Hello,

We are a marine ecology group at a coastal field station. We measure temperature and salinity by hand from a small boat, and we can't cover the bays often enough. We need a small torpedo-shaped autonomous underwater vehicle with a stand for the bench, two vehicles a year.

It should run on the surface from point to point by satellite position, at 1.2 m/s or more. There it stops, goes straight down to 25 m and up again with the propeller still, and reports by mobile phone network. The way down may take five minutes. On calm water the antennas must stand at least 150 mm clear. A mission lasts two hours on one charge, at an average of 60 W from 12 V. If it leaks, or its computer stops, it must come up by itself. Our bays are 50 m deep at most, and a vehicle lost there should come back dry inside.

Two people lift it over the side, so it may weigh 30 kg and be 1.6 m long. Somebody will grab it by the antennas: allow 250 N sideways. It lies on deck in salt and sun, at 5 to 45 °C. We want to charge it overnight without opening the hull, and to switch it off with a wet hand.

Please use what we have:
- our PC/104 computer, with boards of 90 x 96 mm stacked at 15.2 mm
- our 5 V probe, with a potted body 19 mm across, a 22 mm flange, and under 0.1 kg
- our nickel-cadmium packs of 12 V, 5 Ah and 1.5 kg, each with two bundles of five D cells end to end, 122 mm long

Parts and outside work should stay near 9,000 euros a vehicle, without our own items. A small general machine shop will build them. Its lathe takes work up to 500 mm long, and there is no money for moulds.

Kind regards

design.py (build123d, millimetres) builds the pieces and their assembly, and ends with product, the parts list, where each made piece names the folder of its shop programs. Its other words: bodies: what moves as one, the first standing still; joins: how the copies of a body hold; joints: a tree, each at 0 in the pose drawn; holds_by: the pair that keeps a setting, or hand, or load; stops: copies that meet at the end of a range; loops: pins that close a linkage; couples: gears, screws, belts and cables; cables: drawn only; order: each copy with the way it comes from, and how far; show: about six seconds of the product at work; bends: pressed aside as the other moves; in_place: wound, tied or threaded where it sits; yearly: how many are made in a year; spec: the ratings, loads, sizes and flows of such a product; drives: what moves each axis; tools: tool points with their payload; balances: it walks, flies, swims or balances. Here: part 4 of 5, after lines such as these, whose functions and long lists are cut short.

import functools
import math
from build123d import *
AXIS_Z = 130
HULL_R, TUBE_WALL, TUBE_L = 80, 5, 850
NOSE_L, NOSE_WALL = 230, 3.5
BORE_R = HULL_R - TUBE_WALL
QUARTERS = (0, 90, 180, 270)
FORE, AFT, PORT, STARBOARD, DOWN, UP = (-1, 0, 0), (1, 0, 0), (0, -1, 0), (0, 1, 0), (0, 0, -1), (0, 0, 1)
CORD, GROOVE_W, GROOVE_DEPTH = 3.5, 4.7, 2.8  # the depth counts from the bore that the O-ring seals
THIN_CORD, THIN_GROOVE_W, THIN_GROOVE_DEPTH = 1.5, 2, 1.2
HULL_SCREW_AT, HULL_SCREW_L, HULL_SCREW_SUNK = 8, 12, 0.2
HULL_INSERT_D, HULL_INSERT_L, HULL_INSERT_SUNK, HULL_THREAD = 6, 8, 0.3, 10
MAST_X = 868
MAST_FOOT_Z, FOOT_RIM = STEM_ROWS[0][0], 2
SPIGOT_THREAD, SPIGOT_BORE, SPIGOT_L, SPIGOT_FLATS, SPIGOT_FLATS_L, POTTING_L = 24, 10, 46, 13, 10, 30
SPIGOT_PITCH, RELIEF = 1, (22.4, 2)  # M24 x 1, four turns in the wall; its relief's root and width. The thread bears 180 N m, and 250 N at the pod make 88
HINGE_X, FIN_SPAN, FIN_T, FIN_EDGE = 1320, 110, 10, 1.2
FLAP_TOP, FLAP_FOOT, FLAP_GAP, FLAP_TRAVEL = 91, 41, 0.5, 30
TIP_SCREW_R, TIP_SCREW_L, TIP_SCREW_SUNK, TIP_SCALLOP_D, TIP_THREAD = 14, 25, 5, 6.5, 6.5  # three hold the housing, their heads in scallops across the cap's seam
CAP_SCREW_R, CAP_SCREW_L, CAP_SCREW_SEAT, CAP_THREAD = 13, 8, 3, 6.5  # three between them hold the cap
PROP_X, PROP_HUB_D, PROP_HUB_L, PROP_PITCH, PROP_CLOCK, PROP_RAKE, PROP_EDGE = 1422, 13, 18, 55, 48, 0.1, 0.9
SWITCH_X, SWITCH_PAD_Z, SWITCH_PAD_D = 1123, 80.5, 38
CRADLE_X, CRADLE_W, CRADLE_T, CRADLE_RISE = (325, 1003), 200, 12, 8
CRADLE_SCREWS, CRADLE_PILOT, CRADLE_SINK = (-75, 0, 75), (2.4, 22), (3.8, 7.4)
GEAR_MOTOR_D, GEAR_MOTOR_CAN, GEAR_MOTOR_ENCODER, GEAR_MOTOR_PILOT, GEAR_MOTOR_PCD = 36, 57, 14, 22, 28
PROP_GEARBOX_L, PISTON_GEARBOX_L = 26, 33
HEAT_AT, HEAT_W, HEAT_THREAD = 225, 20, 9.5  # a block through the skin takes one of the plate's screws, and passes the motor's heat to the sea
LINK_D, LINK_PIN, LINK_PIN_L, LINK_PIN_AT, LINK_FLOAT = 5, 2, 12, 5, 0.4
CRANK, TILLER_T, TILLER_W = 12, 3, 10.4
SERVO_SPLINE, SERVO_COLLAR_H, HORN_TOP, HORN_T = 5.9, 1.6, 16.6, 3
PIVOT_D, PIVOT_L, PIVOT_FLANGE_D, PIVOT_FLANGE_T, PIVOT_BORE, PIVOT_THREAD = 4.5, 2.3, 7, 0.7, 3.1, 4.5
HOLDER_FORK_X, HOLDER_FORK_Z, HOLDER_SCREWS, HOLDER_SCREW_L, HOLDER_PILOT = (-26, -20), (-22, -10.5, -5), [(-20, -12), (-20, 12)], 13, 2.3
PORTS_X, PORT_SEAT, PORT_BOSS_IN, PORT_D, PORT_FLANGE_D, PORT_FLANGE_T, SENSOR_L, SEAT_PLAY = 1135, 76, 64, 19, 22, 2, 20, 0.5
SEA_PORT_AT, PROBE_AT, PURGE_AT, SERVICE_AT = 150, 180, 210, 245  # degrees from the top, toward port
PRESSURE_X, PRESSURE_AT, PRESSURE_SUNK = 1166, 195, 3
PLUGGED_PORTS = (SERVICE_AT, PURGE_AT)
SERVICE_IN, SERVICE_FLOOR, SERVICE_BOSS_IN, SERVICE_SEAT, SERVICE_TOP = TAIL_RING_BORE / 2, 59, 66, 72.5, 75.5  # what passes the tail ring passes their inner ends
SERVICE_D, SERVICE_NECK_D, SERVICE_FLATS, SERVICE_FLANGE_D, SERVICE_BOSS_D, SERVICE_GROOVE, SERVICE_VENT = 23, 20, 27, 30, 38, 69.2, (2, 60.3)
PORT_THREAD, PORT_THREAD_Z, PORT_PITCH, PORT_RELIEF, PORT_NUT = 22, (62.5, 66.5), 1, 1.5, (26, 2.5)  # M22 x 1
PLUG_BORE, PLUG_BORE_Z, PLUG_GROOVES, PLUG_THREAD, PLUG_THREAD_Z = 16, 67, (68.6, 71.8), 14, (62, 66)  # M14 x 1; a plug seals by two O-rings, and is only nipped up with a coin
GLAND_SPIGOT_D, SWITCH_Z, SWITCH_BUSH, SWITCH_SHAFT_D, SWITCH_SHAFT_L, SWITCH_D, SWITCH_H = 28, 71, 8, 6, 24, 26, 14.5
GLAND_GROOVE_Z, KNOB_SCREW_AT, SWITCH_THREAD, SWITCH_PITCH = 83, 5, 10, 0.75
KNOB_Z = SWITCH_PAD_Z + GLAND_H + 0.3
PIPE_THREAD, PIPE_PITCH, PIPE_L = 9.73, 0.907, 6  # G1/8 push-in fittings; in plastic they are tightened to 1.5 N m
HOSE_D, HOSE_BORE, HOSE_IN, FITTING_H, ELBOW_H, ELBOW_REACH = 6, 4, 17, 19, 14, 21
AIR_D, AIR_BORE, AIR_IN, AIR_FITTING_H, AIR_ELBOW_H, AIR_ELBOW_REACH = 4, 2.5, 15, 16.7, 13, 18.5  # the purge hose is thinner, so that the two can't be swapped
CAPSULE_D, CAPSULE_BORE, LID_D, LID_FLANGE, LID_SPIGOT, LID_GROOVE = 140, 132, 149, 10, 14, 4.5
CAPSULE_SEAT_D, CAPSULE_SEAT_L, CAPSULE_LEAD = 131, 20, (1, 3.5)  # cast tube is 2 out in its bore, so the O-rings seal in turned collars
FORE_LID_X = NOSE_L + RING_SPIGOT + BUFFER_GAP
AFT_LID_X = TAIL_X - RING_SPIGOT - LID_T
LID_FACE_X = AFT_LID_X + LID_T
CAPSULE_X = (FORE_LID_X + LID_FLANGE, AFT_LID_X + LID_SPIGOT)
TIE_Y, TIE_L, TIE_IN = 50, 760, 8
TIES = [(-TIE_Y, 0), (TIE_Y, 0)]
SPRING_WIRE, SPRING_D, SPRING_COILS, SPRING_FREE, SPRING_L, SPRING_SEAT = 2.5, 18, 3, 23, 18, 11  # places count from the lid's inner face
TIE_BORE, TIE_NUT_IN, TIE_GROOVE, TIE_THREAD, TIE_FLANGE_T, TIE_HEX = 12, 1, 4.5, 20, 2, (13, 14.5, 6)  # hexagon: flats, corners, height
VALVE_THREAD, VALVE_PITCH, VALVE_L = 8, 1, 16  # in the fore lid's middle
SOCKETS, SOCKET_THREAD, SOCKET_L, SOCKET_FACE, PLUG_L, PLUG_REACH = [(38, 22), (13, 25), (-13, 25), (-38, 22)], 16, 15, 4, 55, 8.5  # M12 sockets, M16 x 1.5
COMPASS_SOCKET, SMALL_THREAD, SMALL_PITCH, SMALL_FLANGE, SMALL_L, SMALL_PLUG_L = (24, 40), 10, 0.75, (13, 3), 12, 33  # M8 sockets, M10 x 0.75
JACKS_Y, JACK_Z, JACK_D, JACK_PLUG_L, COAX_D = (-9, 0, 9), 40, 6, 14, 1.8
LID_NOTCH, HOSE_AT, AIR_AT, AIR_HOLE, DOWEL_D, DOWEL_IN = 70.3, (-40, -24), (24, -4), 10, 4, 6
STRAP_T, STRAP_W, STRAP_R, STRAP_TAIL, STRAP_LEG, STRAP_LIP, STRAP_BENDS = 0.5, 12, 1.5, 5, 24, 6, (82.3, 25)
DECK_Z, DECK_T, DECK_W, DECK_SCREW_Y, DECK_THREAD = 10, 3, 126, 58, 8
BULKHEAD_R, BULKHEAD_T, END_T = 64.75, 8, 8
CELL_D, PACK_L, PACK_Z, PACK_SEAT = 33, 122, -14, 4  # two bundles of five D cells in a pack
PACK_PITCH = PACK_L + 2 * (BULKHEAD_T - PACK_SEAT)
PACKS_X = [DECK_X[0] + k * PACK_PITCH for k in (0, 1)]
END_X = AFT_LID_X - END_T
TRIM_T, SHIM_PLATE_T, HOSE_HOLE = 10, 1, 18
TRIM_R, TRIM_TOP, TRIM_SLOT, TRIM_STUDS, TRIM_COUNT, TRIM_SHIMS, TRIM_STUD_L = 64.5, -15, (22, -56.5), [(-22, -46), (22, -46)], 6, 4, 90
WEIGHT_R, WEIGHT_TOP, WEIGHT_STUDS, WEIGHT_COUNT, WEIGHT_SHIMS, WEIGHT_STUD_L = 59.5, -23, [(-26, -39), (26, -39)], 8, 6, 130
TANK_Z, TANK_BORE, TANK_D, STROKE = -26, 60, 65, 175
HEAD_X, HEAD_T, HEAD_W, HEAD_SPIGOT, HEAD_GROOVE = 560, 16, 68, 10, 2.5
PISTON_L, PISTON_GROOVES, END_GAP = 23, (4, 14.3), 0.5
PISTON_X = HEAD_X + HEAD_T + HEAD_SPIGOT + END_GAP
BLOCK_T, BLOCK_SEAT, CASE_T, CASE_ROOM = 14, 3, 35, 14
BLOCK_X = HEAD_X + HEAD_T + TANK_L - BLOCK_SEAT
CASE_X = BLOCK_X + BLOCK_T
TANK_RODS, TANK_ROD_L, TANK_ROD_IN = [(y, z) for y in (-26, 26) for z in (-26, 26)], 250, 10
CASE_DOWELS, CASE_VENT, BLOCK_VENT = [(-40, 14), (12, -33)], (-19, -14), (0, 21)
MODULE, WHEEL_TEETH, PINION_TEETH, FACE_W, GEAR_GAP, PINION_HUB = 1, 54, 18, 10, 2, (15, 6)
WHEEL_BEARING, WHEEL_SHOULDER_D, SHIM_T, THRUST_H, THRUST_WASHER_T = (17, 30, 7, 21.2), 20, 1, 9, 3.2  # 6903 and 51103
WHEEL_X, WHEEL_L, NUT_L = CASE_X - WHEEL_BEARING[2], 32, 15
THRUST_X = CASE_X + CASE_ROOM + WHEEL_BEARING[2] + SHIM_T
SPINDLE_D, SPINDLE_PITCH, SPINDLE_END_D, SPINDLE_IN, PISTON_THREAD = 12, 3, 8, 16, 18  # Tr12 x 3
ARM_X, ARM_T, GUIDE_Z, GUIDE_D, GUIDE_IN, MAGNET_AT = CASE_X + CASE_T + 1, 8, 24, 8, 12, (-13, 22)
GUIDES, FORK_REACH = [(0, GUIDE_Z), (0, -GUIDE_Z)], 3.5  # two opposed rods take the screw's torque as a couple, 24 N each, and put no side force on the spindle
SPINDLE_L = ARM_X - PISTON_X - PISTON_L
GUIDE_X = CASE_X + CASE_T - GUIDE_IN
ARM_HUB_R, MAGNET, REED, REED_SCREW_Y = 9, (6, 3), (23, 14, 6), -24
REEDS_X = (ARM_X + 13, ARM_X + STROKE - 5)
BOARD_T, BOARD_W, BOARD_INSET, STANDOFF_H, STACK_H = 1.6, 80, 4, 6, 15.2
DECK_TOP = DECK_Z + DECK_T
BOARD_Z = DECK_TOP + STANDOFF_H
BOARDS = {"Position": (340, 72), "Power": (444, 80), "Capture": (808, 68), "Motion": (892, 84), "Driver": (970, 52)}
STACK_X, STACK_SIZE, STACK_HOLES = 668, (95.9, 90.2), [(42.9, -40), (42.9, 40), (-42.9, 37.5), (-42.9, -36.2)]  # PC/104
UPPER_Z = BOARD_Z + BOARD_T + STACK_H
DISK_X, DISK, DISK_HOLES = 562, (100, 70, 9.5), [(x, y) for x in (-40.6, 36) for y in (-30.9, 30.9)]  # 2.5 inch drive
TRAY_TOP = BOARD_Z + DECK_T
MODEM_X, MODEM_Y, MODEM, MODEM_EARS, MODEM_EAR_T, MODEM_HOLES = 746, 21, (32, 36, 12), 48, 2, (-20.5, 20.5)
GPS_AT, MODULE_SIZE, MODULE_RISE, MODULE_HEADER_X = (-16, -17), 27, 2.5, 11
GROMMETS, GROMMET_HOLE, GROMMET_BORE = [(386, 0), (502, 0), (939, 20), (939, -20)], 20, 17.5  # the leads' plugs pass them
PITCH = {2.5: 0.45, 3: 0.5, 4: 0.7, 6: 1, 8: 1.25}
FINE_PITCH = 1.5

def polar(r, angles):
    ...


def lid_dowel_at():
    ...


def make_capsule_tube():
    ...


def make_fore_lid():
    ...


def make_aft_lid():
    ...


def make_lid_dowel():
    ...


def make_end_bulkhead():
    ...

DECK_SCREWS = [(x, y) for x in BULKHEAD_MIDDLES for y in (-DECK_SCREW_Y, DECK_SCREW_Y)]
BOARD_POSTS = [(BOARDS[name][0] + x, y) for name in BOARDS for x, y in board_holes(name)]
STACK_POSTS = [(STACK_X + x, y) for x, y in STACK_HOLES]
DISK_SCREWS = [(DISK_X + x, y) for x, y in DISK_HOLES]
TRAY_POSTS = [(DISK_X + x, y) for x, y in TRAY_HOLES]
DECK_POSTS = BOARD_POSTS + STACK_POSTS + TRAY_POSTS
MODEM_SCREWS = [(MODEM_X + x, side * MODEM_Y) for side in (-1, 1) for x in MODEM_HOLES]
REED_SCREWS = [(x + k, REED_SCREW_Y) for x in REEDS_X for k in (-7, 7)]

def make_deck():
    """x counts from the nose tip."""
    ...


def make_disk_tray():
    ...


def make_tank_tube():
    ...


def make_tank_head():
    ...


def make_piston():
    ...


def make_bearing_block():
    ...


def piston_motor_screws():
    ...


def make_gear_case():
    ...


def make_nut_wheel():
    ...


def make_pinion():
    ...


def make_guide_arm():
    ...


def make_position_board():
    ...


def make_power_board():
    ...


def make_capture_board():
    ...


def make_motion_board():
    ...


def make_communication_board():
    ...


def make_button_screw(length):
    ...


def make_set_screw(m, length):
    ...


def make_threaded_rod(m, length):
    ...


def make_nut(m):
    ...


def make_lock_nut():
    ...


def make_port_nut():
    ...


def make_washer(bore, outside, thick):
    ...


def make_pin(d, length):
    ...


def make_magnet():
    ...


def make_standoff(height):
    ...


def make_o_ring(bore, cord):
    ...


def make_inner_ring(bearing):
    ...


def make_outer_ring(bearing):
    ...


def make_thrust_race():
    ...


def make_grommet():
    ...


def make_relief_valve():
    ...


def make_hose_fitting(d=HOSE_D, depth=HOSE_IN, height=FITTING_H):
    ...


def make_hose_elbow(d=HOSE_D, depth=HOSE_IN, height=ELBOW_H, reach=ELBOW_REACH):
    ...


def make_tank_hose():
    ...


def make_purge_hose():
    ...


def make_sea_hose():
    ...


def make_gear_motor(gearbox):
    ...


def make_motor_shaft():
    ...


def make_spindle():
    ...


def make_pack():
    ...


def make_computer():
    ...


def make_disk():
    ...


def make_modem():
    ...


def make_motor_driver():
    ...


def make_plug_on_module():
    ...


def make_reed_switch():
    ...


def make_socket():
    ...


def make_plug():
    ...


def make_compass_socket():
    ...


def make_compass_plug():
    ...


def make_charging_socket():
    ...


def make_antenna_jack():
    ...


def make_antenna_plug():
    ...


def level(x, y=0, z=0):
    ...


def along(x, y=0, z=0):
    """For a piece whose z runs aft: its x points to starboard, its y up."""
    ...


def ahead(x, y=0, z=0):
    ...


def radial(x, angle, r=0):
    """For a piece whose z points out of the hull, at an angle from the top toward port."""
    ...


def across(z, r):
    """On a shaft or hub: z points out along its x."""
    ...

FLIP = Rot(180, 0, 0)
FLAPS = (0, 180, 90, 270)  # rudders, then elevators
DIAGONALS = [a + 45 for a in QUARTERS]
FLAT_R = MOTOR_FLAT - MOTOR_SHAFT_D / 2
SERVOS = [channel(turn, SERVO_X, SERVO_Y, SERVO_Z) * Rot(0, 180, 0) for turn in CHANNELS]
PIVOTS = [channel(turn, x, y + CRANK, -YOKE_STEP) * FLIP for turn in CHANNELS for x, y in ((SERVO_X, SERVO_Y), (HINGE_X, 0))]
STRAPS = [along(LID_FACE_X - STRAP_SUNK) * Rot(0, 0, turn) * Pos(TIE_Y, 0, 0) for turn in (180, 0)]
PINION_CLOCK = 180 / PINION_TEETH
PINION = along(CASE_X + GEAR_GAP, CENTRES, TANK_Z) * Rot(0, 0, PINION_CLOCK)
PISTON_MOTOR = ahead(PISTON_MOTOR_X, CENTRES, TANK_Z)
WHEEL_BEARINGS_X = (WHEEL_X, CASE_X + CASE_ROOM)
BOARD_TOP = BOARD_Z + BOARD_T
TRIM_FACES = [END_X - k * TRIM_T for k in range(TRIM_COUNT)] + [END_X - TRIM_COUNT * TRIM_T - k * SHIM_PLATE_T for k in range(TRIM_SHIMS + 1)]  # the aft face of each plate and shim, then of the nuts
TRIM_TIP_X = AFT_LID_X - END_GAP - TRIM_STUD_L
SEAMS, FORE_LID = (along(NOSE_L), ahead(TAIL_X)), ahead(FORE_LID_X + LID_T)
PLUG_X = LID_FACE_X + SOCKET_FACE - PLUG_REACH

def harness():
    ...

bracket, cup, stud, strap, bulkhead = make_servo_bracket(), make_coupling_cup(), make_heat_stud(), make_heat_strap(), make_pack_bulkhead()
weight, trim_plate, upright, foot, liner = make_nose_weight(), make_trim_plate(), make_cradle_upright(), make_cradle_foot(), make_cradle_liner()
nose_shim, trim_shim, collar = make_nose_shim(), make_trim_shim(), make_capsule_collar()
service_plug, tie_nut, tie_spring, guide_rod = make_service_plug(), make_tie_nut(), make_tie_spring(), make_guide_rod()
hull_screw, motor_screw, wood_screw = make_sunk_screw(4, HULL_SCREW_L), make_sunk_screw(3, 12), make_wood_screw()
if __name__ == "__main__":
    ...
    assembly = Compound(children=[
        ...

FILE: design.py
        *[radial(PORTS_X, a, SERVICE_GROOVE + THIN_GROOVE_W / 2) * make_o_ring(20, THIN_CORD) for a in PLUGGED_PORTS],  # Port O-ring
        *[radial(PORTS_X, a, SERVICE_BOSS_IN) * FLIP * make_port_nut() for a in PLUGGED_PORTS],  # Port nut
        *[radial(PORTS_X, a) * service_plug for a in PLUGGED_PORTS],  # Service plug
        *[radial(PORTS_X, a, z + THIN_GROOVE_W / 2) * make_o_ring(13.5, THIN_CORD) for a in PLUGGED_PORTS for z in PLUG_GROOVES],  # Plug O-ring
        radial(PORTS_X, SERVICE_AT, SERVICE_IN) * make_charging_socket(),  # Charging socket-1
        radial(PORTS_X, PURGE_AT, SERVICE_IN) * Rot(0, 180, 0) * make_hose_elbow(AIR_D, AIR_IN, AIR_ELBOW_H, AIR_ELBOW_REACH),  # Purge elbow-1
        along(LID_FACE_X, *AIR_AT) * make_hose_fitting(AIR_D, AIR_IN, AIR_FITTING_H),  # Purge fitting-1
        level(0) * make_purge_hose(),  # Purge hose-1
        *[place * make_hose_elbow() for place in (level(HEAD_X + HEAD_T / 2, -HEAD_W / 2, TANK_Z) * Rot(90, 0, 0), radial(PORTS_X, SEA_PORT_AT, PORT_BOSS_IN) * FLIP)],  # Hose elbow
        *[place * make_hose_fitting() for place in (ahead(AFT_LID_X, *HOSE_AT), along(LID_FACE_X, *HOSE_AT))],  # Hose fitting
        level(0) * make_tank_hose(),  # Tank hose-1
        level(0) * make_sea_hose(),  # Sea hose-1
        # Capsule
        along(CAPSULE_X[0] + CAPSULE_SEAT_L) * make_capsule_tube(),  # Capsule tube-1
        *[place * collar for place in (along(CAPSULE_X[0]), ahead(CAPSULE_X[1]))],  # Capsule collar
        FORE_LID * make_fore_lid(),  # Fore lid-1
        along(AFT_LID_X) * make_aft_lid(),  # Aft lid-1
        *[lid * Pos(0, 0, LID_GROOVE + GROOVE_W / 2) * make_o_ring(125, CORD) for lid in (FORE_LID, along(AFT_LID_X))],  # Lid O-ring
        ahead(FORE_LID_X) * make_relief_valve(),  # Relief valve-1
        along(LID_FACE_X, *lid_dowel_at()) * make_lid_dowel(),  # Lid dowel-1
        *[along(AFT_LID_X, *p) * stud for p in TIES],  # Heat stud
        *[place * strap for place in STRAPS],  # Heat strap
        *[place * Pos(0, 0, STRAP_T) * make_button_screw(6) for place in STRAPS],  # Strap screw
        *[along(AFT_LID_X + TIE_IN, *p) * make_threaded_rod(6, TIE_L) for p in TIES],  # Tie rod
        *[ahead(END_X, *p) * make_nut(6) for p in TIES],  # Chassis nut
        *[FORE_LID * Pos(*p, SPRING_SEAT) * tie_spring for p in TIES],  # Tie spring
        *[FORE_LID * Pos(*p) * tie_nut for p in TIES],  # Tie nut
        *[FORE_LID * Pos(*p, TIE_GROOVE + THIN_GROOVE_W / 2) * make_o_ring(9.5, THIN_CORD) for p in TIES],  # Tie O-ring
        along(LID_FACE_X, *SOCKETS[0]) * make_socket(),  # Motor socket-1
        along(PLUG_X, *SOCKETS[0]) * make_plug(),  # Motor plug-1
        along(LID_FACE_X, *SOCKETS[1]) * make_socket(),  # Socket-1
        along(PLUG_X, *SOCKETS[1]) * make_plug(),  # Plug-1
        along(LID_FACE_X, *SOCKETS[2]) * make_socket(),  # Switch socket-1
        along(PLUG_X, *SOCKETS[2]) * make_plug(),  # Switch plug-1
        along(LID_FACE_X, *SOCKETS[3]) * make_socket(),  # Sensor socket-1
        along(PLUG_X, *SOCKETS[3]) * make_plug(),  # Sensor plug-1
        along(LID_FACE_X, *COMPASS_SOCKET) * make_compass_socket(),  # Compass socket-1
        along(LID_FACE_X + SMALL_FLANGE[1], *COMPASS_SOCKET) * make_compass_plug(),  # Compass plug-1
        *[along(AFT_LID_X, y, JACK_Z) * make_antenna_jack() for y in JACKS_Y],  # Antenna jack
        *[along(LID_FACE_X, y, JACK_Z) * make_antenna_plug() for y in JACKS_Y],  # Antenna plug
        # Chassis
        level(0, 0, DECK_Z) * make_deck(),  # Deck-1
        *[place * bulkhead for x in PACKS_X for place in (along(x), ahead(x + PACK_PITCH))],  # Pack bulkhead
        *[along(x + BULKHEAD_T - PACK_SEAT) * make_pack() for x in PACKS_X],  # Battery pack
        along(END_X) * make_end_bulkhead(),  # End bulkhead-1
        *[along(x - TRIM_T) * trim_plate for x in TRIM_FACES[:TRIM_COUNT]],  # Trim plate
        *[along(x - SHIM_PLATE_T) * trim_shim for x in TRIM_FACES[TRIM_COUNT:-1]],  # Trim shim
        *[ahead(TRIM_TIP_X, *p) * make_threaded_rod(6, TRIM_STUD_L) for p in TRIM_STUDS],  # Trim stud
        *[ahead(TRIM_FACES[-1], *p) * make_lock_nut() for p in TRIM_STUDS],  # Trim nut
        *[level(*p, DECK_TOP) * make_button_screw(10) for p in DECK_SCREWS],  # Deck screw
        *[level(*p, DECK_TOP) * make_grommet() for p in GROMMETS],  # Grommet
        # Ballast piston
        along(HEAD_X, 0, TANK_Z) * make_tank_head(),  # Tank head-1
        along(HEAD_X + HEAD_T, 0, TANK_Z) * make_tank_tube(),  # Tank tube-1
        along(PISTON_X, 0, TANK_Z) * make_piston(),  # Piston-1
        *[along(x + GROOVE_W / 2, 0, TANK_Z) * make_o_ring(54, CORD) for x in [PISTON_X + z for z in PISTON_GROOVES] + [HEAD_X + HEAD_T + HEAD_GROOVE]],  # Tank O-ring
        along(PISTON_X + PISTON_L, 0, TANK_Z) * make_spindle(),  # Spindle-1
        along(BLOCK_X, 0, TANK_Z) * make_bearing_block(),  # Bearing block-1
        along(CASE_X, 0, TANK_Z) * make_gear_case(),  # Gear case-1
        *[along(CASE_X - DOWEL_IN, y, TANK_Z + z) * make_pin(DOWEL_D, 2 * DOWEL_IN) for y, z in CASE_DOWELS],  # Case dowel
        *[along(CASE_X + TANK_ROD_IN, y, TANK_Z + z) * make_threaded_rod(4, TANK_ROD_L) for y, z in TANK_RODS],  # Tank rod
        *[ahead(HEAD_X, y, TANK_Z + z) * make_washer(4.3, 9, 0.8) for y, z in TANK_RODS],  # Tank washer
        *[ahead(HEAD_X - 0.8, y, TANK_Z + z) * make_nut(4) for y, z in TANK_RODS],  # Tank nut
        along(WHEEL_X, 0, TANK_Z) * make_nut_wheel(),  # Nut wheel-1
        *[along(x, 0, TANK_Z) * make_inner_ring(WHEEL_BEARING) for x in WHEEL_BEARINGS_X],  # Wheel bearing inner ring
        *[along(x, 0, TANK_Z) * make_outer_ring(WHEEL_BEARING) for x in WHEEL_BEARINGS_X],  # Wheel bearing outer ring
        along(THRUST_X - SHIM_T, 0, TANK_Z) * make_washer(WHEEL_BEARING[0], 24, SHIM_T),  # Shim-1
        along(THRUST_X, 0, TANK_Z) * make_washer(WHEEL_BEARING[0], WHEEL_BEARING[1] - 0.2, THRUST_WASHER_T),  # Thrust washer-1
        ahead(THRUST_X + THRUST_H, 0, TANK_Z) * make_thrust_race(),  # Thrust race-1
        PISTON_MOTOR * make_gear_motor(PISTON_GEARBOX_L),  # Piston motor-1
        PISTON_MOTOR * Rot(0, 0, 180 - PINION_CLOCK) * make_motor_shaft(),  # Piston motor shaft-1
        *[ahead(CASE_X + CASE_ROOM, y, TANK_Z + z) * motor_screw for y, z in piston_motor_screws()],  # Piston motor screw
        PINION * make_pinion(),  # Pinion-1
        PINION * across(FACE_W + PINION_HUB[1] / 2, FLAT_R + 4) * make_set_screw(3, 4),  # Pinion screw-1
        *[along(GUIDE_X, y, TANK_Z + z) * guide_rod for y, z in GUIDES],  # Guide rod
        along(ARM_X, 0, TANK_Z) * make_guide_arm(),  # Guide arm-1
        along(ARM_X, 0, TANK_Z) * Rot(0, 0, 180) * across(ARM_T / 2, FLAT_R + 6) * make_set_screw(4, 6),  # Arm screw-1
        along(ARM_X + ARM_T - MAGNET[1], MAGNET_AT[0], TANK_Z + MAGNET_AT[1]) * make_magnet(),  # Magnet-1
        *[level(x, REED_SCREW_Y, DECK_Z) * make_reed_switch() for x in REEDS_X],  # Reed switch
        *[level(*p, DECK_Z - 3) * FLIP * make_button_screw(6) for p in REED_SCREWS],  # Reed screw
        # Electronics
        *[level(*p, DECK_TOP) * make_standoff(STANDOFF_H) for p in DECK_POSTS],  # Standoff
        level(BOARDS["Position"][0], 0, BOARD_Z) * make_position_board(),  # Position board-1
        level(BOARDS["Power"][0], 0, BOARD_Z) * make_power_board(),  # Power board-1
        level(BOARDS["Capture"][0], 0, BOARD_Z) * make_capture_board(),  # Capture board-1
        level(BOARDS["Motion"][0], 0, BOARD_Z) * make_motion_board(),  # Motion board-1
        level(BOARDS["Driver"][0], 0, BOARD_Z) * make_motor_driver(),  # Motor driver-1
        level(BOARDS["Position"][0], 0, BOARD_TOP) * Pos(*GPS_AT) * make_plug_on_module(),  # Satellite receiver-1
        level(STACK_X, 0, BOARD_Z) * make_computer(),  # Computer-1
        *[level(*p, BOARD_TOP) * make_standoff(STACK_H) for p in STACK_POSTS],  # Stack standoff
        level(STACK_X, 0, UPPER_Z) * make_communication_board(),  # Communication board-1

        *[level(*p, z) * make_button_screw(6) for posts, z in ((BOARD_POSTS, BOARD_TOP), (STACK_POSTS, UPPER_Z + BOARD_T), (TRAY_POSTS, TRAY_TOP)) for p in posts],  # Board screw
        level(DISK_X, 0, BOARD_Z) * make_disk_tray(),  # Disk tray-1
        level(DISK_X, 0, TRAY_TOP) * make_disk(),  # Disk-1
        *[level(*p, BOARD_Z) * FLIP * make_button_screw(6) for p in DISK_SCREWS],  # Disk screw
        level(MODEM_X, -MODEM_Y, DECK_TOP) * make_modem(),  # Mobile modem-1
        level(MODEM_X, MODEM_Y, DECK_TOP) * make_modem(),  # Radio modem-1
        *[level(*p, DECK_TOP + MODEM_EAR_T) * make_button_screw(6) for p in MODEM_SCREWS],  # Modem screw
        # Cradles
        *[Pos(x, 0, 0) * foot for x in CRADLE_X],  # Cradle foot
        *[Pos(x - CRADLE_T / 2, 0, 0) * Plane.YZ.location * upright for x in CRADLE_X],  # Cradle upright
        *[along(x - CRADLE_T / 2) * liner for x in CRADLE_X],  # Cradle liner
        *[Pos(x, y, 0) * FLIP * wood_screw for x in CRADLE_X for y in CRADLE_SCREWS],  # Cradle screw
    ])


# ---------------------------------------------------------------- Product
def made(name, material, finish, **more):
    return {name: {"folder": name.lower().replace(" ", "_"), "material": material, "finish": finish, **more}}


def bought(what, finish=None, material=None, grams=None, **more):
    return {key: value for key, value in {"bought": what, "finish": finish, "material": material, "grams": grams, **more}.items() if value}


def thread(male, d, start, end, pitch=None):
    return {"male": male, "d": d, "pitch": pitch or PITCH[d], "from": list(start), "to": list(end)}


def copies(name, *numbers):
    """Copies by their numbers; a single number counts them."""
    return [f"{name}-{n}" for n in (range(1, numbers[0] + 1) if len(numbers) == 1 else numbers)]


def put(way, travel, *names, **more):
    return {"put": list(names), "from": list(way), "travel": travel, **more}


def steer(name, *moves):
    """A piece that leaves its place by several straight moves, each a way and a length."""
    return {"put": [name], "path": [[round(v * length, 3) for v in way] for way, length in moves]}


def group(name, first, *steps):
    return {"group": name, "steps": [{"put": [first]}, *steps]}


def point(place):
    return [round(v, 3) for v in place.position]


def outward(angle):
    return [round(v, 4) for v in (Rot(angle, 0, 0) * Pos(0, 0, 1)).position]


ORANGE, GREY, BRIGHT = "#ff4a1c paint", "#3c3f46 plastic", "aluminium"
ALUMINIUM, STAINLESS, BRASS, ACETAL = "aluminium 6061-T6", "stainless steel 316", "brass C360", "acetal (POM)"
PROP_MOTOR = "planetary gear motor 36 mm, 3.7:1, 12 V 6 A, 3800 rpm, 0.13 N m, encoder, thermal switch"
TANK_MOTOR = "planetary gear motor 36 mm, 19:1, 12 V 2.5 A, 300 rpm, 0.6 N m, encoder"
SERVO = "standard servo with aluminium arm, metal gears, 5 V 2 A, 1 N m"
SEAL, THRUST, SWITCH = "mechanical seal for an 8 mm shaft, carbon on ceramic, 10 bar", "single-direction thrust ball bearing 51103", "sealed rotary switch, 2 positions, 30 V 2 A"
CONNECTORS = [("Motor socket", "Motor plug", "T-coded, 4 pins of 12 A"), ("Socket", "Plug", "A-coded, 17 pins of 1.5 A"),  # no plug fits another's socket
              ("Switch socket", "Switch plug", "A-coded, 12 pins of 1.5 A"), ("Sensor socket", "Sensor plug", "A-coded, 8 pins of 2 A")]
MOTOR_THREADS = [thread(False, 3, (*p, 0), (*p, -7)) for p in polar(GEAR_MOTOR_PCD / 2, DIAGONALS)]
PIPE_STUD = [thread(True, PIPE_THREAD, (0, 0, 0), (0, 0, -PIPE_L), PIPE_PITCH)]
PORT_THREADS = [thread(True, PORT_THREAD, *[(0, 0, z) for z in PORT_THREAD_Z], PORT_PITCH), thread(False, PLUG_THREAD, (0, 0, PLUG_BORE_Z), (0, 0, SERVICE_FLOOR + PORT_RELIEF), PORT_PITCH)]
CRANK_PINS = [point(place * Pos(0, 0, PIVOT_L / 2)) for place in PIVOTS]
SIDE_OF = {0: DOWN, 1: PORT}  # from where each channel's servo screws, pivots and pivot screws come

product = {
    "name": "Cormoran profiling AUV",
    "yearly": 2,
    "balances": True,
    "pieces": {
        **made("Centre tube", ALUMINIUM, ORANGE, inside=BRIGHT, threads=[thread(False, SPIGOT_THREAD, (0, HULL_R, MAST_X - NOSE_L), (0, BORE_R, MAST_X - NOSE_L), SPIGOT_PITCH)]),
        **made("Nose shell", "PA12", ORANGE), **made("Tail shell", "PA12", ORANGE), **made("Nose ring", "PVC", GREY), **made("Tail ring", "PVC", GREY),
        **made("Nose weight", "mild steel S235", "zinc steel"), **made("Trim plate", "mild steel S235", "zinc steel"),
        **made("Nose shim", "steel DC01", "zinc steel"), **made("Trim shim", "steel DC01", "zinc steel"),
        **made("Mast half", "PVC", ORANGE), **made("Mast foot", "PA12", ORANGE), **made("Conduit", "PA12", "white plastic"),
        **made("Mast spigot", ALUMINIUM, BRIGHT, threads=[thread(True, SPIGOT_THREAD, (0, 0, BORE_R), (0, 0, MAST_FOOT_Z - RELIEF[1]), SPIGOT_PITCH)]),
        **made("Fin", "PA12", ORANGE), **made("Flap", "PA12", ORANGE), **made("Flap sleeve", STAINLESS, "stainless steel"), **made("Flap bush", ACETAL, "white plastic"),
        **made("Rudder shaft", STAINLESS, "stainless steel"), **made("Elevator shaft", STAINLESS, "stainless steel"),
        **made("Rudder yoke", BRASS, "brass"), **made("Elevator yoke", BRASS, "brass"), **made("Tiller", "brass C260", "brass"),
        **made("Pushrod", "stainless steel 304", "stainless steel"), **made("Pivot bush", BRASS, "brass"), **made("Servo bracket", ALUMINIUM, BRIGHT), **made("Motor plate", ALUMINIUM, BRIGHT),
        **made("Yoke holder", "PA12", "white plastic"), **made("Heat block", ALUMINIUM, BRIGHT),
        **made("Coupling cup", "stainless steel 303", "stainless steel"), **made("Drive link", "stainless steel 303", "stainless steel"), **made("Propeller shaft", STAINLESS, "stainless steel"),
        **made("Tip insert", ALUMINIUM, BRIGHT), **made("Seal housing", ALUMINIUM, BRIGHT), **made("Seal cap", ALUMINIUM, BRIGHT), **made("Propeller", "PA12", "black paint"),
        **made("Switch gland", "PVC", "black plastic"), **made("Knob", ACETAL, "black plastic"), **made("Sea port", STAINLESS, "stainless steel"),
        **made("Service port", STAINLESS, "stainless steel", threads=PORT_THREADS), **made("Purge port", STAINLESS, "stainless steel", threads=PORT_THREADS),
        **made("Service plug", ACETAL, "black plastic", threads=[thread(True, PLUG_THREAD, *[(0, 0, z) for z in PLUG_THREAD_Z], PORT_PITCH)]),
        **made("Capsule tube", "acrylic", "clear"), **made("Capsule collar", "acrylic", "clear"), **made("Fore lid", "PVC", GREY), **made("Aft lid", "PVC", GREY),
        **made("Lid dowel", "stainless steel 303", "stainless steel"), **made("Tie spring", "stainless steel 304", "stainless steel"),
        **made("Tie nut", "stainless steel 303", "stainless steel", threads=[thread(False, 6, (0, 0, TIE_NUT_IN), (0, 0, TIE_NUT_IN + TIE_THREAD))]),
        **made("Heat stud", ALUMINIUM, BRIGHT, threads=[thread(False, 6, (0, 0, 0), (0, 0, TIE_IN + 1.5))]), **made("Heat strap", "brass C260", "tin", flexible=True),
        **made("Deck", "aluminium 5052-H32", BRIGHT), **made("Disk tray", "aluminium 5052-H32", BRIGHT), **made("Pack bulkhead", "PVC", GREY),
        **made("End bulkhead", ALUMINIUM, BRIGHT, threads=[thread(False, 6, (*p, 0), (*p, END_T)) for p in TRIM_STUDS]),
        **made("Tank tube", STAINLESS, "stainless steel"), **made("Tank head", ACETAL, "black plastic"), **made("Piston", ACETAL, "white plastic"),
        **made("Bearing block", ALUMINIUM, BRIGHT), **made("Gear case", ALUMINIUM, BRIGHT, threads=[thread(False, 4, (*p, 0), (*p, TANK_ROD_IN + 1.5)) for p in TANK_RODS]),
        **made("Nut wheel", "phosphor bronze", "bronze", threads=[thread(False, SPINDLE_D, (0, 0, 0), (0, 0, NUT_L), SPINDLE_PITCH)]), **made("Pinion", "steel C45", "blackened steel"),
        **made("Guide arm", BRASS, "brass"), **made("Guide rod", "stainless steel 303", "stainless steel"),
        **{name: board for kind in ("Position", "Power", "Communication", "Capture", "Motion") for name, board in made(f"{kind} board", "FR4", "green plastic").items()},
        **made("Cradle foot", "plywood", "white paint"), **made("Cradle upright", "plywood", "white paint"), **made("Cradle liner", "rubber", "black rubber"),
        # Drives
        "Propeller motor": bought(PROP_MOTOR, "steel", "steel", 350, threads=MOTOR_THREADS), "Propeller motor shaft": bought(PROP_MOTOR, "steel", "steel", 11),
        "Piston motor": bought(TANK_MOTOR, "steel", "steel", 380, threads=MOTOR_THREADS), "Piston motor shaft": bought(TANK_MOTOR, "steel", "steel", 11),
        "Servo": bought(SERVO, "black plastic", "PA6", 51), "Servo horn": bought(SERVO, BRIGHT, ALUMINIUM, 4, threads=[thread(False, 3, (0, CRANK, HORN_TOP), (0, CRANK, HORN_TOP - HORN_T))]),
        "Spindle": bought("trapezoidal lead screw Tr12 x 3, rolled, with machined ends", "stainless steel", "stainless steel 304", 180,
                          threads=[thread(True, SPINDLE_D, (0, 0, 0), (0, 0, SPINDLE_L), SPINDLE_PITCH), thread(True, SPINDLE_END_D, (0, 0, 0), (0, 0, -SPINDLE_IN))]),
        "Shaft bearing inner ring": bought("BEARING 688"), "Shaft bearing outer ring": bought("BEARING 688"),
        "Wheel bearing inner ring": bought("BEARING 6903"), "Wheel bearing outer ring": bought("BEARING 6903"),
        "Thrust washer": bought(THRUST, "steel", "bearing steel 100Cr6", 10), "Thrust race": bought(THRUST, "steel", "bearing steel 100Cr6", 16),
        "Shim": bought("shim ring DIN 988, 17 x 24 x 1", "steel", "spring steel", 1.8),
        "Wave washer": bought("wave spring washer for bearing 625, 15.6 x 12.8 x 0.2, 20 N", "bright steel", "spring steel", 0.098, flexible=True),
        # Seals and hoses
        "Seal seat": bought(SEAL, "black rubber", "rubber NBR", 3), "Seal head": bought(SEAL, "black rubber", "rubber NBR", 5),
        "Hull O-ring": bought("ORING 144x3"), "Lid O-ring": bought("ORING 125x3.5"), "Tank O-ring": bought("ORING 54x3.5"),
        "Flap O-ring": bought("ORING 5x1.5"), "Housing O-ring": bought("ORING 18.5x1.5"), "Switch O-ring": bought("ORING 6x1.5"),
        "Port O-ring": bought("ORING 20x1.5"), "Plug O-ring": bought("ORING 13.5x1.5"), "Tie O-ring": bought("ORING 9.5x1.5"),
        "Hose elbow": bought("push-in elbow G1/8, 6 mm tube, swivelling, 10 bar", "stainless steel", STAINLESS, 14, threads=PIPE_STUD),
        "Hose fitting": bought("push-in fitting G1/8, 6 mm tube, 10 bar", "stainless steel", STAINLESS, 14, threads=PIPE_STUD),
        "Tank hose": bought("polyurethane hose 6 x 4, 10 bar", "white plastic", "TPU", 9, flexible=True, tube=HOSE_D),
        "Sea hose": bought("polyurethane hose 6 x 4, 10 bar", "white plastic", "TPU", 4, flexible=True, tube=HOSE_D),
        "Purge elbow": bought("push-in elbow G1/8, 4 mm tube, swivelling, 10 bar", "nickel", BRASS, 12, threads=PIPE_STUD),
        "Purge fitting": bought("push-in fitting G1/8, 4 mm tube, 10 bar", "nickel", BRASS, 13, threads=PIPE_STUD),
        "Purge hose": bought("polyurethane hose 4 x 2.5, 10 bar", "blue plastic", "TPU", 2, flexible=True, tube=AIR_D),
        "Relief valve": bought("screw-in check valve M8 x 1 with sealing coat, opens at 0.1 bar, tight to 10 bar from outside", "stainless steel", STAINLESS, 4,
                               threads=[thread(True, VALVE_THREAD, (0, 0, 0), (0, 0, -VALVE_L), VALVE_PITCH)]),
        "Potting": bought("two-part epoxy potting resin", "black plastic", "epoxy resin", 2.5),
        "Buffer": bought("FOOT 10x3"), "Grommet": bought("nylon snap bushing for a 20 mm hole, 3 mm panel", "black plastic", "PA6", 0.7, flexible=True),
        # Electrics
        "Battery pack": bought("nickel-cadmium battery pack 12 V 5 Ah, ten sealed D cells, with thermal cut-out and thermistor", "yellow plastic", "cells in shrink sleeve", 1500),
        "Computer": bought("PC/104 computer module, non-stackthrough, 266 MHz, 128 MB, 5 V 5 W", "green plastic", "FR4", 110),
        "Disk": bought("2.5 inch IDE disk, 5 V 2 W", BRIGHT, "aluminium A380", 100, threads=[thread(False, 3, (*p, 0), (*p, 4)) for p in DISK_HOLES]),
        "Mobile modem": bought("GSM modem, 14.4 kbit/s, 5 V 1.5 W", BRIGHT, ALUMINIUM, 30), "Radio modem": bought("radio modem 433 MHz, 19200 bit/s, 5 V 0.3 W", BRIGHT, ALUMINIUM, 25),
        "Motor driver": bought("brushed motor driver board with current limit, 12 V 12 A, bears surges to 30 V", "green plastic", "FR4", 75),
        "Satellite receiver": bought("GPS receiver module, 5 V 0.3 W", "steel", "FR4", 7), "Compass": bought("three-axis compass module, potted, with lead, 5 V 0.1 W", "blue plastic", "epoxy", 3),
        "Antenna": bought("combined GPS, GSM and 433 MHz antenna with three leads", "black plastic", "ABS", 45),
        "Antenna jack": bought("sealed MCX feed-through jack", "gold", BRASS, 4), "Antenna plug": bought("straight MCX plug", "gold", BRASS, 2),
        **{name: bought(f"circular connector M12, panel socket with O-ring, IP68, {kind}", "nickel", BRASS, 21,
                        threads=[thread(True, SOCKET_THREAD, (0, 0, 0), (0, 0, -SOCKET_L), FINE_PITCH), thread(False, 12, (0, 0, SOCKET_FACE), (0, 0, SOCKET_FACE - 9), 1)])
           for name, _, kind in CONNECTORS},
        **{name: bought(f"circular connector M12, cable plug, IP68, {kind}", "black plastic", "PA6", 23, threads=[thread(True, 12, (0, 0, PLUG_REACH), (0, 0, 0), 1)])
           for _, name, kind in CONNECTORS},
        "Compass socket": bought("circular connector M8, panel socket with O-ring, IP68, 6 pins of 1.5 A", "nickel", BRASS, 6,
                                 threads=[thread(True, SMALL_THREAD, (0, 0, 0), (0, 0, -SMALL_L), SMALL_PITCH), thread(False, 8, (0, 0, SMALL_FLANGE[1]), (0, 0, SMALL_FLANGE[1] - 7), 1)]),
        "Compass plug": bought("circular connector M8, cable plug, IP68, 6 pins of 1.5 A", "black plastic", "PA6", 8, threads=[thread(True, 8, (0, 0, 0), (0, 0, -6.5), 1)]),
        "Charging socket": bought("circular connector M8, snap-in panel socket for rear mounting, 6 pins of 1.5 A", "nickel", BRASS, 5,
                                  threads=[thread(True, SMALL_THREAD, (0, 0, 0), (0, 0, SERVICE_FLOOR - SERVICE_IN), SMALL_PITCH)]),
        "Leak probe": bought("leak probe, two electrodes in a sponge, 5 V", "blue plastic", "epoxy", 0.5),
        "Nose socket": bought("wire-to-wire connector, socket, 2 pins of 2 A", "white plastic", "PA6", 0.6), "Nose plug": bought("wire-to-wire connector, plug, 2 pins of 2 A", "white plastic", "PA6", 0.3),
        "Main switch": bought(SWITCH, "black plastic", "PA6", 14, threads=[thread(True, SWITCH_THREAD, (0, 0, 0), (0, 0, SWITCH_BUSH), SWITCH_PITCH)]), "Switch shaft": bought(SWITCH, "stainless steel", STAINLESS, 6),
        "Probe": bought("conductivity and temperature probe, 5 V", "black plastic", "epoxy and titanium", 40),
        "Pressure sensor": bought("flush pressure sensor, 0 to 10 bar, 5 V", "stainless steel", STAINLESS, 35),
        "Reed switch": bought("reed switch with flange, 0.5 A", "black plastic", "PA6", 2), "Magnet": bought("MAGNET 6x3"),
        # Fasteners
        "Hull screw": bought(f"ISO10642 M4x{HULL_SCREW_L}", "stainless steel"), "Piston motor screw": bought("ISO10642 M3x12"), "Tip screw": bought(f"ISO4762 M3x{TIP_SCREW_L}", "stainless steel"),
        "Hull insert": bought("stainless screw-in insert M4, M6 outside, 8 long", "stainless steel", STAINLESS, 0.9,
                              threads=[thread(male, d, (0, 0, 0), (0, 0, -HULL_INSERT_L)) for male, d in ((True, HULL_INSERT_D), (False, 4))]),
        "Cap screw": bought(f"ISO4762 M2.5x{CAP_SCREW_L}", "stainless steel"), "Holder screw": bought(f"TAPPING 2.9x{HOLDER_SCREW_L}"),
        "Weight insert": bought("INSERT M6x12"), "Weight stud": bought(f"ROD M6x{WEIGHT_STUD_L}"), "Weight nut": bought("ISO7040 M6"),
        "Trim stud": bought(f"ROD M6x{TRIM_STUD_L}"), "Trim nut": bought("ISO7040 M6"), "Plate screw": bought("ISO4762 M4x14"), "Plate insert": bought("INSERT M4x8"),
        "Motor screw": bought("ISO4762 M3x12"), "Bracket screw": bought("ISO4762 M3x12"), "Servo screw": bought("ISO7380 M3x8"), "Deck screw": bought("ISO7380 M3x10"),
        **{f"{name} screw": bought("ISO7380 M3x6") for name in ("Pivot", "Strap", "Reed", "Board", "Disk", "Modem")},
        "Cup screw": bought("ISO4026 M4x4"), "Arm screw": bought("ISO4026 M4x6"), "Pinion screw": bought("ISO4026 M3x4"), "Knob screw": bought("ISO4026 M3x8", "stainless steel"),
        "Port nut": bought("hex lock nut M22x1, 26 across flats, 2.5 high", "nickel", BRASS, 4.7, threads=[thread(False, PORT_THREAD, (0, 0, 0), (0, 0, PORT_NUT[1]), PORT_PITCH)]),
        "Cradle screw": bought("WOOD 3.5x30"), "Seal clip": bought("DIN6799 7", "stainless steel"),
        "Tie rod": bought(f"ROD M6x{TIE_L}"), "Chassis nut": bought("ISO4032 M6"),
        "Tank rod": bought(f"ROD M4x{TANK_ROD_L}"), "Tank washer": bought("ISO7089 M4"), "Tank nut": bought("ISO4032 M4"),
        "Mast dowel": bought("ISO2338 3x10"), "Link pin": bought(f"ISO2338 {LINK_PIN}x{LINK_PIN_L}", "stainless steel"),
        **{f"{name} pin": bought(f"stainless spring pin ISO 8752, {size}", "stainless steel", "stainless spring steel 301", grams, flexible=True)
           for name, size, grams in (("Flap", "2 x 10", 0.15), ("Propeller", "2 x 12", 0.18))},
        "Holder pin": bought("ISO2338 3x6"), "Case dowel": bought("ISO2338 4x12"),
        **{name: bought(f"brass standoff M3 x {h}, male and female", "brass", BRASS, grams,
                        threads=[thread(True, 3, (0, 0, 0), (0, 0, -6)), thread(False, 3, (0, 0, h), (0, 0, max(h - 7, 1)))]) for name, h, grams in (("Standoff", STANDOFF_H, 1.3), ("Stack standoff", STACK_H, 3.2))}},
    "bodies": {
        "hull": ["Centre tube-1"],
        "propeller": ["Propeller-1", "Propeller pin-1", "Propeller shaft-1", "Seal head-1", "Seal clip-1", "Drive link-1", "Propeller motor shaft-1",
                      *[c for name in ("Shaft bearing inner ring", "Coupling cup", "Cup screw", "Link pin") for c in copies(name, 2)]],
        "rudder": ["Rudder yoke-1", *copies("Rudder shaft", 2), *copies("Flap", 1, 2), *copies("Flap pin", 1, 2), "Pivot bush-2", "Pivot screw-2"],
        "elevator": ["Elevator yoke-1", "Tiller-1", *copies("Elevator shaft", 2), *copies("Flap", 3, 4), *copies("Flap pin", 3, 4), "Pivot bush-4", "Pivot screw-4"],
        "yaw horn": ["Servo horn-1", "Pivot bush-1", "Pivot screw-1"], "yaw rod": ["Pushrod-1"],
        "pitch horn": ["Servo horn-2", "Pivot bush-3", "Pivot screw-3"], "pitch rod": ["Pushrod-2"],
        "piston": ["Piston-1", *copies("Tank O-ring", 2), "Spindle-1", "Guide arm-1", "Arm screw-1", "Magnet-1"],
        "nut wheel": ["Nut wheel-1", *copies("Wheel bearing inner ring", 2), "Shim-1", "Thrust washer-1"],
        "pinion": ["Pinion-1", "Pinion screw-1", "Piston motor shaft-1"],
        "knob": ["Knob-1", "Knob screw-1", "Switch shaft-1"]},
    # Threads that turn or shake (set screws, pivot screws, motor screws, studs, chassis and port nuts, the hull's inserts, the spindle in the piston, the switch) go in with locking compound,
    # and the sockets, hose fittings and the mast's spigot with sealant; neither is listed as a join
    "joins": [
        ["Nose ring-1", "Nose shell-1", "glue"], *[[c, "Nose ring-1", "glue"] for c in copies("Buffer", 4)],
        *[[c, "Tail shell-1", "glue"] for c in ["Tail ring-1", "Tip insert-1", "Switch gland-1", "Sea port-1", "Probe-1", "Pressure sensor-1", "Heat block-1", *copies("Fin", 4), *copies("Flap sleeve", 4)]],
        *[[f"Leak probe-{n}", f"{seat}-1", "glue"] for n, seat in enumerate(("Tail shell", "Nose shell", "Nose ring", "Tail ring", "Pack bulkhead", "End bulkhead"), 1)],
        ["Nose socket-1", "Nose shell-1", "glue"], ["Nose plug-1", "Nose socket-1", "press"],  # it latches, and pulls off by hand
        *[[c, f"{shell} shell-1", "press"] for shell, name, n in (("Tail", "Plate insert", 3), ("Nose", "Weight insert", 2)) for c in copies(name, n)],  # knurled, and melted in with a hot iron
        *[[c, "Yoke holder-1", "press"] for c in copies("Holder pin", 3)],  # m6 pins in reamed holes, drawn at their nominal size
        ["Conduit-1", "Centre tube-1", "glue"], ["Potting-1", "Mast spigot-1", "glue"], ["Compass-1", "Mast half-1", "glue"], *[[c, "Capsule tube-1", "glue"] for c in copies("Capsule collar", 2)],
        *[[f"Flap bush-{n}", f"Flap sleeve-{n}", "press"] for n in (1, 2, 3, 4)],  # the flap over its flange shuts each in
        *[[f"Flap pin-{n}", shaft, "press"] for n, shaft in enumerate(copies("Rudder shaft", 2) + copies("Elevator shaft", 2), 1)],
        ["Mast foot-1", "Centre tube-1", "glue"], ["Mast foot-1", "Mast spigot-1", "glue"], ["Mast half-1", "Mast half-2", "glue"], ["Antenna-1", "Mast half-1", "glue"],
        *[[c, seat, "glue"] for c in copies("Mast half", 2) for seat in ("Mast spigot-1", "Mast foot-1")], *[[c, "Mast half-1", "glue"] for c in copies("Mast dowel", 4)],
        ["Tiller-1", "Elevator yoke-1", "solder"],  # silver-soldered, on a square mandrel
        *[[c, "Drive link-1", "press"] for c in copies("Link pin", 2)],  # m6 pins in holes reamed 0.01 under, drawn at their nominal size
        ["Propeller pin-1", "Propeller shaft-1", "press"],
        *[[c, "Propeller shaft-1", "press"] for c in copies("Shaft bearing inner ring", 2)],  # on seats ground to k5, drawn at their nominal size
        ["Seal head-1", "Propeller shaft-1", "press"], ["Seal seat-1", "Seal housing-1", "press"],
        *[[c, "Nut wheel-1", "press"] for c in [*copies("Wheel bearing inner ring", 2), "Thrust washer-1"]],
        *[[c, "Gear case-1", "press"] for c in copies("Case dowel", 2)],  # m6 pins in reamed holes, drawn at their nominal size
        *[[c, "Gear case-1", "glue"] for c in copies("Guide rod", 2)], ["Magnet-1", "Guide arm-1", "glue"], ["Thrust race-1", "Gear case-1", "glue"],
        ["Lid dowel-1", "Aft lid-1", "glue"], *[[c, "Aft lid-1", "glue"] for c in copies("Heat stud", 2) + copies("Antenna jack", 3)],
        *[[f"Antenna plug-{n}", f"Antenna jack-{n}", "press"] for n in (1, 2, 3)],  # they snap on, and pull off by hand
        *[[f"{hose} hose-1", f"Hose {end}-{n}", "clamp"] for n, hose in ((1, "Tank"), (2, "Sea")) for end in ("elbow", "fitting")],  # the fittings' own collets grip them, and let go when pressed
        *[["Purge hose-1", f"Purge {end}-1", "clamp"] for end in ("elbow", "fitting")],
        ["Satellite receiver-1", "Position board-1", "solder"], *[[c, "Deck-1", "snap"] for c in copies("Grommet", len(GROMMETS))],
        *[join for n in (1, 2) for join in ([f"Cradle liner-{n}", f"Cradle upright-{n}", "glue"], ["Centre tube-1", f"Cradle liner-{n}", "rests"])]],
    "joints": [
        {"name": "propeller", "type": "hinge", "on": "hull", "moves": "propeller", "at": [PROP_X, 0, AXIS_Z], "axis": list(FORE)},  # ahead is clockwise, seen from astern
        *[joint for k, (name, flaps, axis) in enumerate((("yaw", "rudder", UP), ("pitch", "elevator", STARBOARD))) for joint in (
            {"name": name, "type": "hinge", "on": "hull", "moves": flaps, "at": [HINGE_X, 0, AXIS_Z], "axis": list(axis), "range": [-FLAP_TRAVEL, FLAP_TRAVEL]},
            {"name": f"{name} horn", "type": "hinge", "on": "hull", "moves": f"{name} horn", "at": point(SERVOS[k]), "axis": list(axis)},
            {"name": f"{name} rod", "type": "hinge", "on": flaps, "moves": f"{name} rod", "at": CRANK_PINS[2 * k + 1], "axis": list(axis)})],
        {"name": "piston", "type": "slide", "on": "hull", "moves": "piston", "at": [PISTON_X, 0, AXIS_Z + TANK_Z], "axis": list(AFT), "range": [0, STROKE]},
        {"name": "nut wheel", "type": "hinge", "on": "hull", "moves": "nut wheel", "at": [WHEEL_X, 0, AXIS_Z + TANK_Z], "axis": list(AFT)},
        {"name": "pinion", "type": "hinge", "on": "hull", "moves": "pinion", "at": point(PINION), "axis": list(AFT)},
        {"name": "main switch", "type": "hinge", "on": "hull", "moves": "knob", "at": [SWITCH_X, 0, AXIS_Z + KNOB_Z], "axis": list(DOWN), "range": [0, 30], "holds_by": ["Switch shaft-1", "Main switch-1"]}],
    "stops": [{"joint": "piston", "at": 0, "between": ["Piston-1", "Tank head-1"]}, {"joint": "piston", "at": STROKE, "between": ["Piston-1", "Bearing block-1"]}],
    "loops": [{"between": ["yaw rod", "yaw horn"], "at": CRANK_PINS[0], "axis": list(UP)}, {"between": ["pitch rod", "pitch horn"], "at": CRANK_PINS[2], "axis": list(STARBOARD)}],
    "couples": [{"follows": "nut wheel", "drive": "piston", "ratio": -360 / SPINDLE_PITCH, "between": ["Nut wheel-1", "Spindle-1"]},
                {"follows": "pinion", "drive": "nut wheel", "ratio": -WHEEL_TEETH / PINION_TEETH, "between": ["Pinion-1", "Nut wheel-1"]}],
    "bends": [[c, "Centre tube-1"] for c in copies("Heat strap", 2)],
    "drives": [
        {"joint": "propeller", "by": ["Propeller motor-1", "Propeller motor shaft-1"], "rated": 0.13, "peak": 0.26, "speed": 22800},  # the driver limits it to 12 A
        {"joint": "yaw", "by": ["Servo-1", "Servo horn-1"], "rated": 0.35, "peak": 1, "speed": 350},
        {"joint": "pitch", "by": ["Servo-2", "Servo horn-2"], "rated": 0.35, "peak": 1, "speed": 350},
        {"joint": "piston", "by": ["Piston motor-1", "Piston motor shaft-1"], "rated": 1100, "peak": 2200, "speed": 5}],  # 0.6 N m x 3, on a lead of 3 at 30%; the bridge limits it to 5 A
    "tools": [{"on": "Probe-1", "at": point(radial(PORTS_X, PROBE_AT, PORT_SEAT + 7.5)), "payload_kg": 0.1}],
    # Rails:
    #   12 V, 10 Ah: two packs, each through its 25 A fuse and its own ideal diode to the power board's 31 A relay; all peaks together come to 21 A.
    #   The ideal diodes take no current back, so a 5 kW suppressor on the power board takes the propeller motor's 4 J as it brakes, and holds the rail under 20 V; all on the rail bears 25 V.
    #   Each pack is charged at 1 A through a diode, from the charging socket under the service plug (socket 3); its thermistor goes the same way, and stops the charger at 45 C.
    #   The charger works only while its pump drives 10 litres of air a minute into the purge port: through the capsule from end to end, over the packs, out by the fore lid's valve,
    #   and back through the hull to the service port's vent. With all twenty cells gassing, that keeps hydrogen under 1.5%.
    #   The knob on the tail works the relay's coil (0.5 A fuse, socket 3), so it stops every drive. Under 10 V the relay drops until the knob is turned again, so that no cell is reversed.
    #   12 V, 15 A fuse, to the motor driver. 12 V, 10 A fuse, to the motion board: the piston's bridge, its logic, and through a 4 A fuse its 5 V, 5 A converter for the servos.
    #   5 V, 3 A from the power board (3 A fuse) to the stack: computer, disk and modems, and along the CAN cables to the position and capture boards.
    # Each of the six CAN sockets has a two-line 24 V suppressor at its pins. The reed switches' plug has five ways, and fits no other socket.
    # The aft lid's sockets count from starboard; socket 1 is the motor socket.
    # Propeller motor (6 A, 12 A in bursts): motor driver, socket 1. Its encoder: motion board, socket 3. Servos (2 A each): motion board's 10 A plug, socket 2, three pins to a pole.
    # Piston motor (2.5 A): the motion board's bridge, which chops at 5 A through push-pull gate stages, by a 10 A plug; its encoder has a lead of its own. Two reed switches (motion board) mark the last 15 mm
    # at each end; from there the encoder counts to the end. The board empties the tank by itself at 10.8 V, at a leak, below 25 m, or when the bus falls silent.
    # Leak probes, all on the motion board: the tail's and the tail ring's by socket 4; the nose's and the nose ring's by the nose plug and the compass socket; the capsule's two directly.
    # Pressure sensor: motion board, socket 4. Conductivity and temperature probe: capture board, socket 4. Its analogue channels wait on socket 2's spare pins.
    # Antenna: three coaxial leads down the mast and along the conduit to the aft lid's jacks, and on to the mobile modem, the satellite receiver and the radio modem.
    # Compass: a fourth lead with them, to the compass socket and on to the position board. No drive has a brake.
    "cables": harness(),
    "order": [
        *[group(f"cradle {n}", f"Cradle foot-{n}", put(UP, 30, f"Cradle upright-{n}"), put(DOWN, 35, *copies("Cradle screw", 3 * n - 2, 3 * n - 1, 3 * n)), put(UP, 100, f"Cradle liner-{n}")) for n in (1, 2)],
        *[group(f"{end.lower()} ring", f"{end} ring-1", *[put(outward(a), 15, f"Hull insert-{4 * k + n}") for n, a in enumerate(QUARTERS, 1)],
                *[put(way, 30, f"Hull O-ring-{2 * k + n}") for n in (1, 2)], put(way, 10, f"Leak probe-{k + 3}")) for k, (end, way) in enumerate((("Nose", AFT), ("Tail", FORE)))],
        group("nose", "Nose shell-1", put(AFT, 120, *copies("Weight insert", 2)), steer("Leak probe-2", (UP, 20), (AFT, 110)), put(AFT, 120, "Nose socket-1"), put(AFT, 30, "@nose ring"),
              put(AFT, 10, *copies("Buffer", 4)), put(AFT, 150, *copies("Weight stud", 2)),
              *[put(AFT, 140, c) for c in copies("Nose weight", WEIGHT_COUNT) + copies("Nose shim", WEIGHT_SHIMS)], put(AFT, 50, *copies("Weight nut", 2)), put(AFT, 140, "Nose plug-1")),
        group("middle", "Centre tube-1", put(UP, 20, "Mast foot-1"), put(UP, 20, "Mast spigot-1"), put(STARBOARD, 50, "Mast half-1"), put(PORT, 15, *copies("Mast dowel", 4)),
              put(PORT, 40, "Antenna-1", "Compass-1"), {"put": ["Potting-1"], "in_place": "poured"}, put(PORT, 50, "Mast half-2"), put(AFT, 240, "Conduit-1")),
        group("elevator yoke", "Elevator yoke-1", put(DOWN, 30, "Tiller-1")),
        group("link", "Drive link-1", put(UP, 15, *copies("Link pin", 2))),
        group("drive frame", "Motor plate-1", put(FORE, 30, "Propeller motor-1", "Propeller motor shaft-1"), put(AFT, 20, *copies("Motor screw", 4)),
              put(AFT, 20, "Coupling cup-1"), put(STARBOARD, 10, "Cup screw-1"), put(AFT, 20, "@link"), put(PORT, 40, "Yoke holder-1"), put(FORE, 15, *copies("Holder screw", 2)),
              *[step for k, side in SIDE_OF.items() for step in (
                  put(FORE, 20, f"Servo bracket-{k + 1}"), put(AFT, 20, *copies("Bracket screw", 2 * k + 1, 2 * k + 2)), put((STARBOARD, DOWN)[k], 30, f"Servo-{k + 1}", f"Servo horn-{k + 1}"),
                  put(side, 12, *copies("Servo screw", *range(4 * k + 1, 4 * k + 5))), put((PIVOTS[2 * k + 1].position - PIVOTS[2 * k].position).normalized(), 70, f"Pushrod-{k + 1}"),
                  put((STARBOARD, UP)[k], 50, ("Rudder yoke-1", "@elevator yoke")[k]),
                  put(side, 6, *copies("Pivot bush", 2 * k + 1, 2 * k + 2)), put(side, 10, *copies("Pivot screw", 2 * k + 1, 2 * k + 2)))],
              *[put(way, 20, f"Holder pin-{n}") for n, way in enumerate((UP, DOWN, PORT), 1)]),
        group("shaft unit", "Propeller shaft-1", put(FORE, 25, "Shaft bearing inner ring-1", "Shaft bearing outer ring-1"), put(AFT, 60, "Shaft bearing inner ring-2", "Shaft bearing outer ring-2"),
              put(FORE, 20, "Coupling cup-2"), put(STARBOARD, 10, "Cup screw-2"), put(AFT, 50, "Wave washer-1"), put(AFT, 80, "Seal housing-1"), put(FORE, 50, "Housing O-ring-1"),
              put(AFT, 50, "Seal seat-1"), put(AFT, 45, "Seal head-1"), put(PORT, 15, "Seal clip-1")),
        *[step for n, (name, a) in enumerate(zip(("Service", "Purge"), PLUGGED_PORTS), 1) for step in (
            group(f"port {n}", f"{name} port-1", put(outward(a + 180), 20, f"Port O-ring-{n}")),
            group(f"plug {n}", f"Service plug-{n}", *[put(outward(a + 180), 15, f"Plug O-ring-{2 * n - k}") for k in (0, 1)]))],
        # All that is bonded comes first, each fin lined up on a spare shaft; the flaps' seals, the drive frame and all that follows come out again the way they went in
        group("tail", "Tail shell-1", put(FORE, 170, *copies("Plate insert", 3)), put(AFT, 30, "Tip insert-1"), put(outward(HEAT_AT), 25, "Heat block-1"), put(UP, 10, "Leak probe-1"),
              *[step for n, a in enumerate(FLAPS, 1) for step in (put(outward(a), 20, f"Flap sleeve-{n}"), put(outward(a), 30, f"Fin-{n}"))],
              put(UP, 15, "Switch gland-1"), put(UP, 10, "Switch O-ring-1"), put(FORE, 30, "@tail ring"),
              put(outward(SEA_PORT_AT), 20, "Sea port-1"), put(outward(PROBE_AT), 30, "Probe-1"), put(outward(PRESSURE_AT), 30, "Pressure sensor-1"),
              *[step for n, a in enumerate(PLUGGED_PORTS, 1) for step in (put(outward(a), 30, f"@port {n}"), steer(f"Port nut-{n}", (outward(a), -25), (FORE, 110)))],
              *[steer(f"Flap {name}-{n}", (outward(a), 15), (AFT, 50)) for n, a in enumerate(FLAPS, 1) for name in ("O-ring", "bush")],
              put(FORE, 310, "@drive frame"), put(FORE, 200, *copies("Plate screw", 4)), put(AFT, 50, *copies("Flap", 4)),
              *[step for n, (a, shaft) in enumerate(zip(FLAPS, copies("Rudder shaft", 2) + copies("Elevator shaft", 2)), 1)
                for step in (put(outward(a), 110, shaft), put(outward(a + 90), 15, f"Flap pin-{n}"))],
              put(AFT, 50, "@shaft unit"), put(AFT, 35, *copies("Tip screw", 3)), put(AFT, 30, "Seal cap-1"), put(AFT, 25, *copies("Cap screw", 3)),
              put(AFT, 20, "Propeller-1"), put(STARBOARD, 40, "Propeller pin-1"),
              {"put": ["Main switch-1", "Switch shaft-1"], "path": [[0, 0, -42], [-100, 0, 0]]}, put(UP, 15, "Knob-1"), put(AFT, 15, "Knob screw-1"),
              *[steer(name, (outward(a), -inward), (FORE, 120)) for name, a, inward in (("Charging socket-1", SERVICE_AT, 12), ("Purge elbow-1", PURGE_AT, 10), ("Hose elbow-2", SEA_PORT_AT, 18))]),
        group("piston", "Spindle-1", put(FORE, 20, "Piston-1"), put(FORE, 30, "Tank O-ring-2"), put(FORE, 20, "Tank O-ring-1")),
        group("tank head", "Tank head-1", put(AFT, 15, "Tank O-ring-3"), put(PORT, 15, "Hose elbow-1")),
        group("guide arm", "Guide arm-1", put(AFT, 8, "Magnet-1")),
        {"group": "piston motor", "steps": [{"put": ["Piston motor-1", "Piston motor shaft-1"]}, put(FORE, 25, "Pinion-1"), put((0, *polar(1, [PINION_CLOCK])[0]), 10, "Pinion screw-1")]},

        # Both inner rings and the thrust bearing's shaft washer are pressed on while the wheel's other end stands on the anvil; the outer rings then slide into their seats
        group("nut wheel", "Nut wheel-1", put(FORE, 15, "Wheel bearing inner ring-1", "Wheel bearing outer ring-1"), put(AFT, 15, "Wheel bearing inner ring-2", "Wheel bearing outer ring-2"),
              put(AFT, 10, "Shim-1"), put(AFT, 10, "Thrust washer-1")),
        group("piston unit", "Gear case-1", put(AFT, 40, "@piston motor"), put(FORE, 30, *copies("Piston motor screw", 4)), put(FORE, 10, *copies("Case dowel", 2)),
              put(FORE, 40, "Thrust race-1"), put(FORE, 40, "@nut wheel"), put(FORE, 15, "Bearing block-1"), put(FORE, 70, "@piston"), put(FORE, 215, "Tank tube-1"),
              put(FORE, 20, "@tank head"), put(FORE, 255, *copies("Tank rod", 4)), put(FORE, 10, *copies("Tank washer", 4)), put(FORE, 10, *copies("Tank nut", 4)),
              put(AFT, 20, *copies("Guide rod", 2)), put(AFT, 200, "@guide arm"), put(PORT, 12, "Arm screw-1")),
        group("end bulkhead", "End bulkhead-1", put(FORE, 15, *copies("Trim stud", 2)), put(DOWN, 10, "Leak probe-6")),
        *[group(f"pack {n}", f"Battery pack-{n}", put(FORE, 10, f"Pack bulkhead-{2 * n - 1}"), put(AFT, 10, f"Pack bulkhead-{2 * n}")) for n in (1, 2)],
        group("disk", "Disk tray-1", put(UP, 10, "Disk-1"), put(DOWN, 10, *copies("Disk screw", 4))),
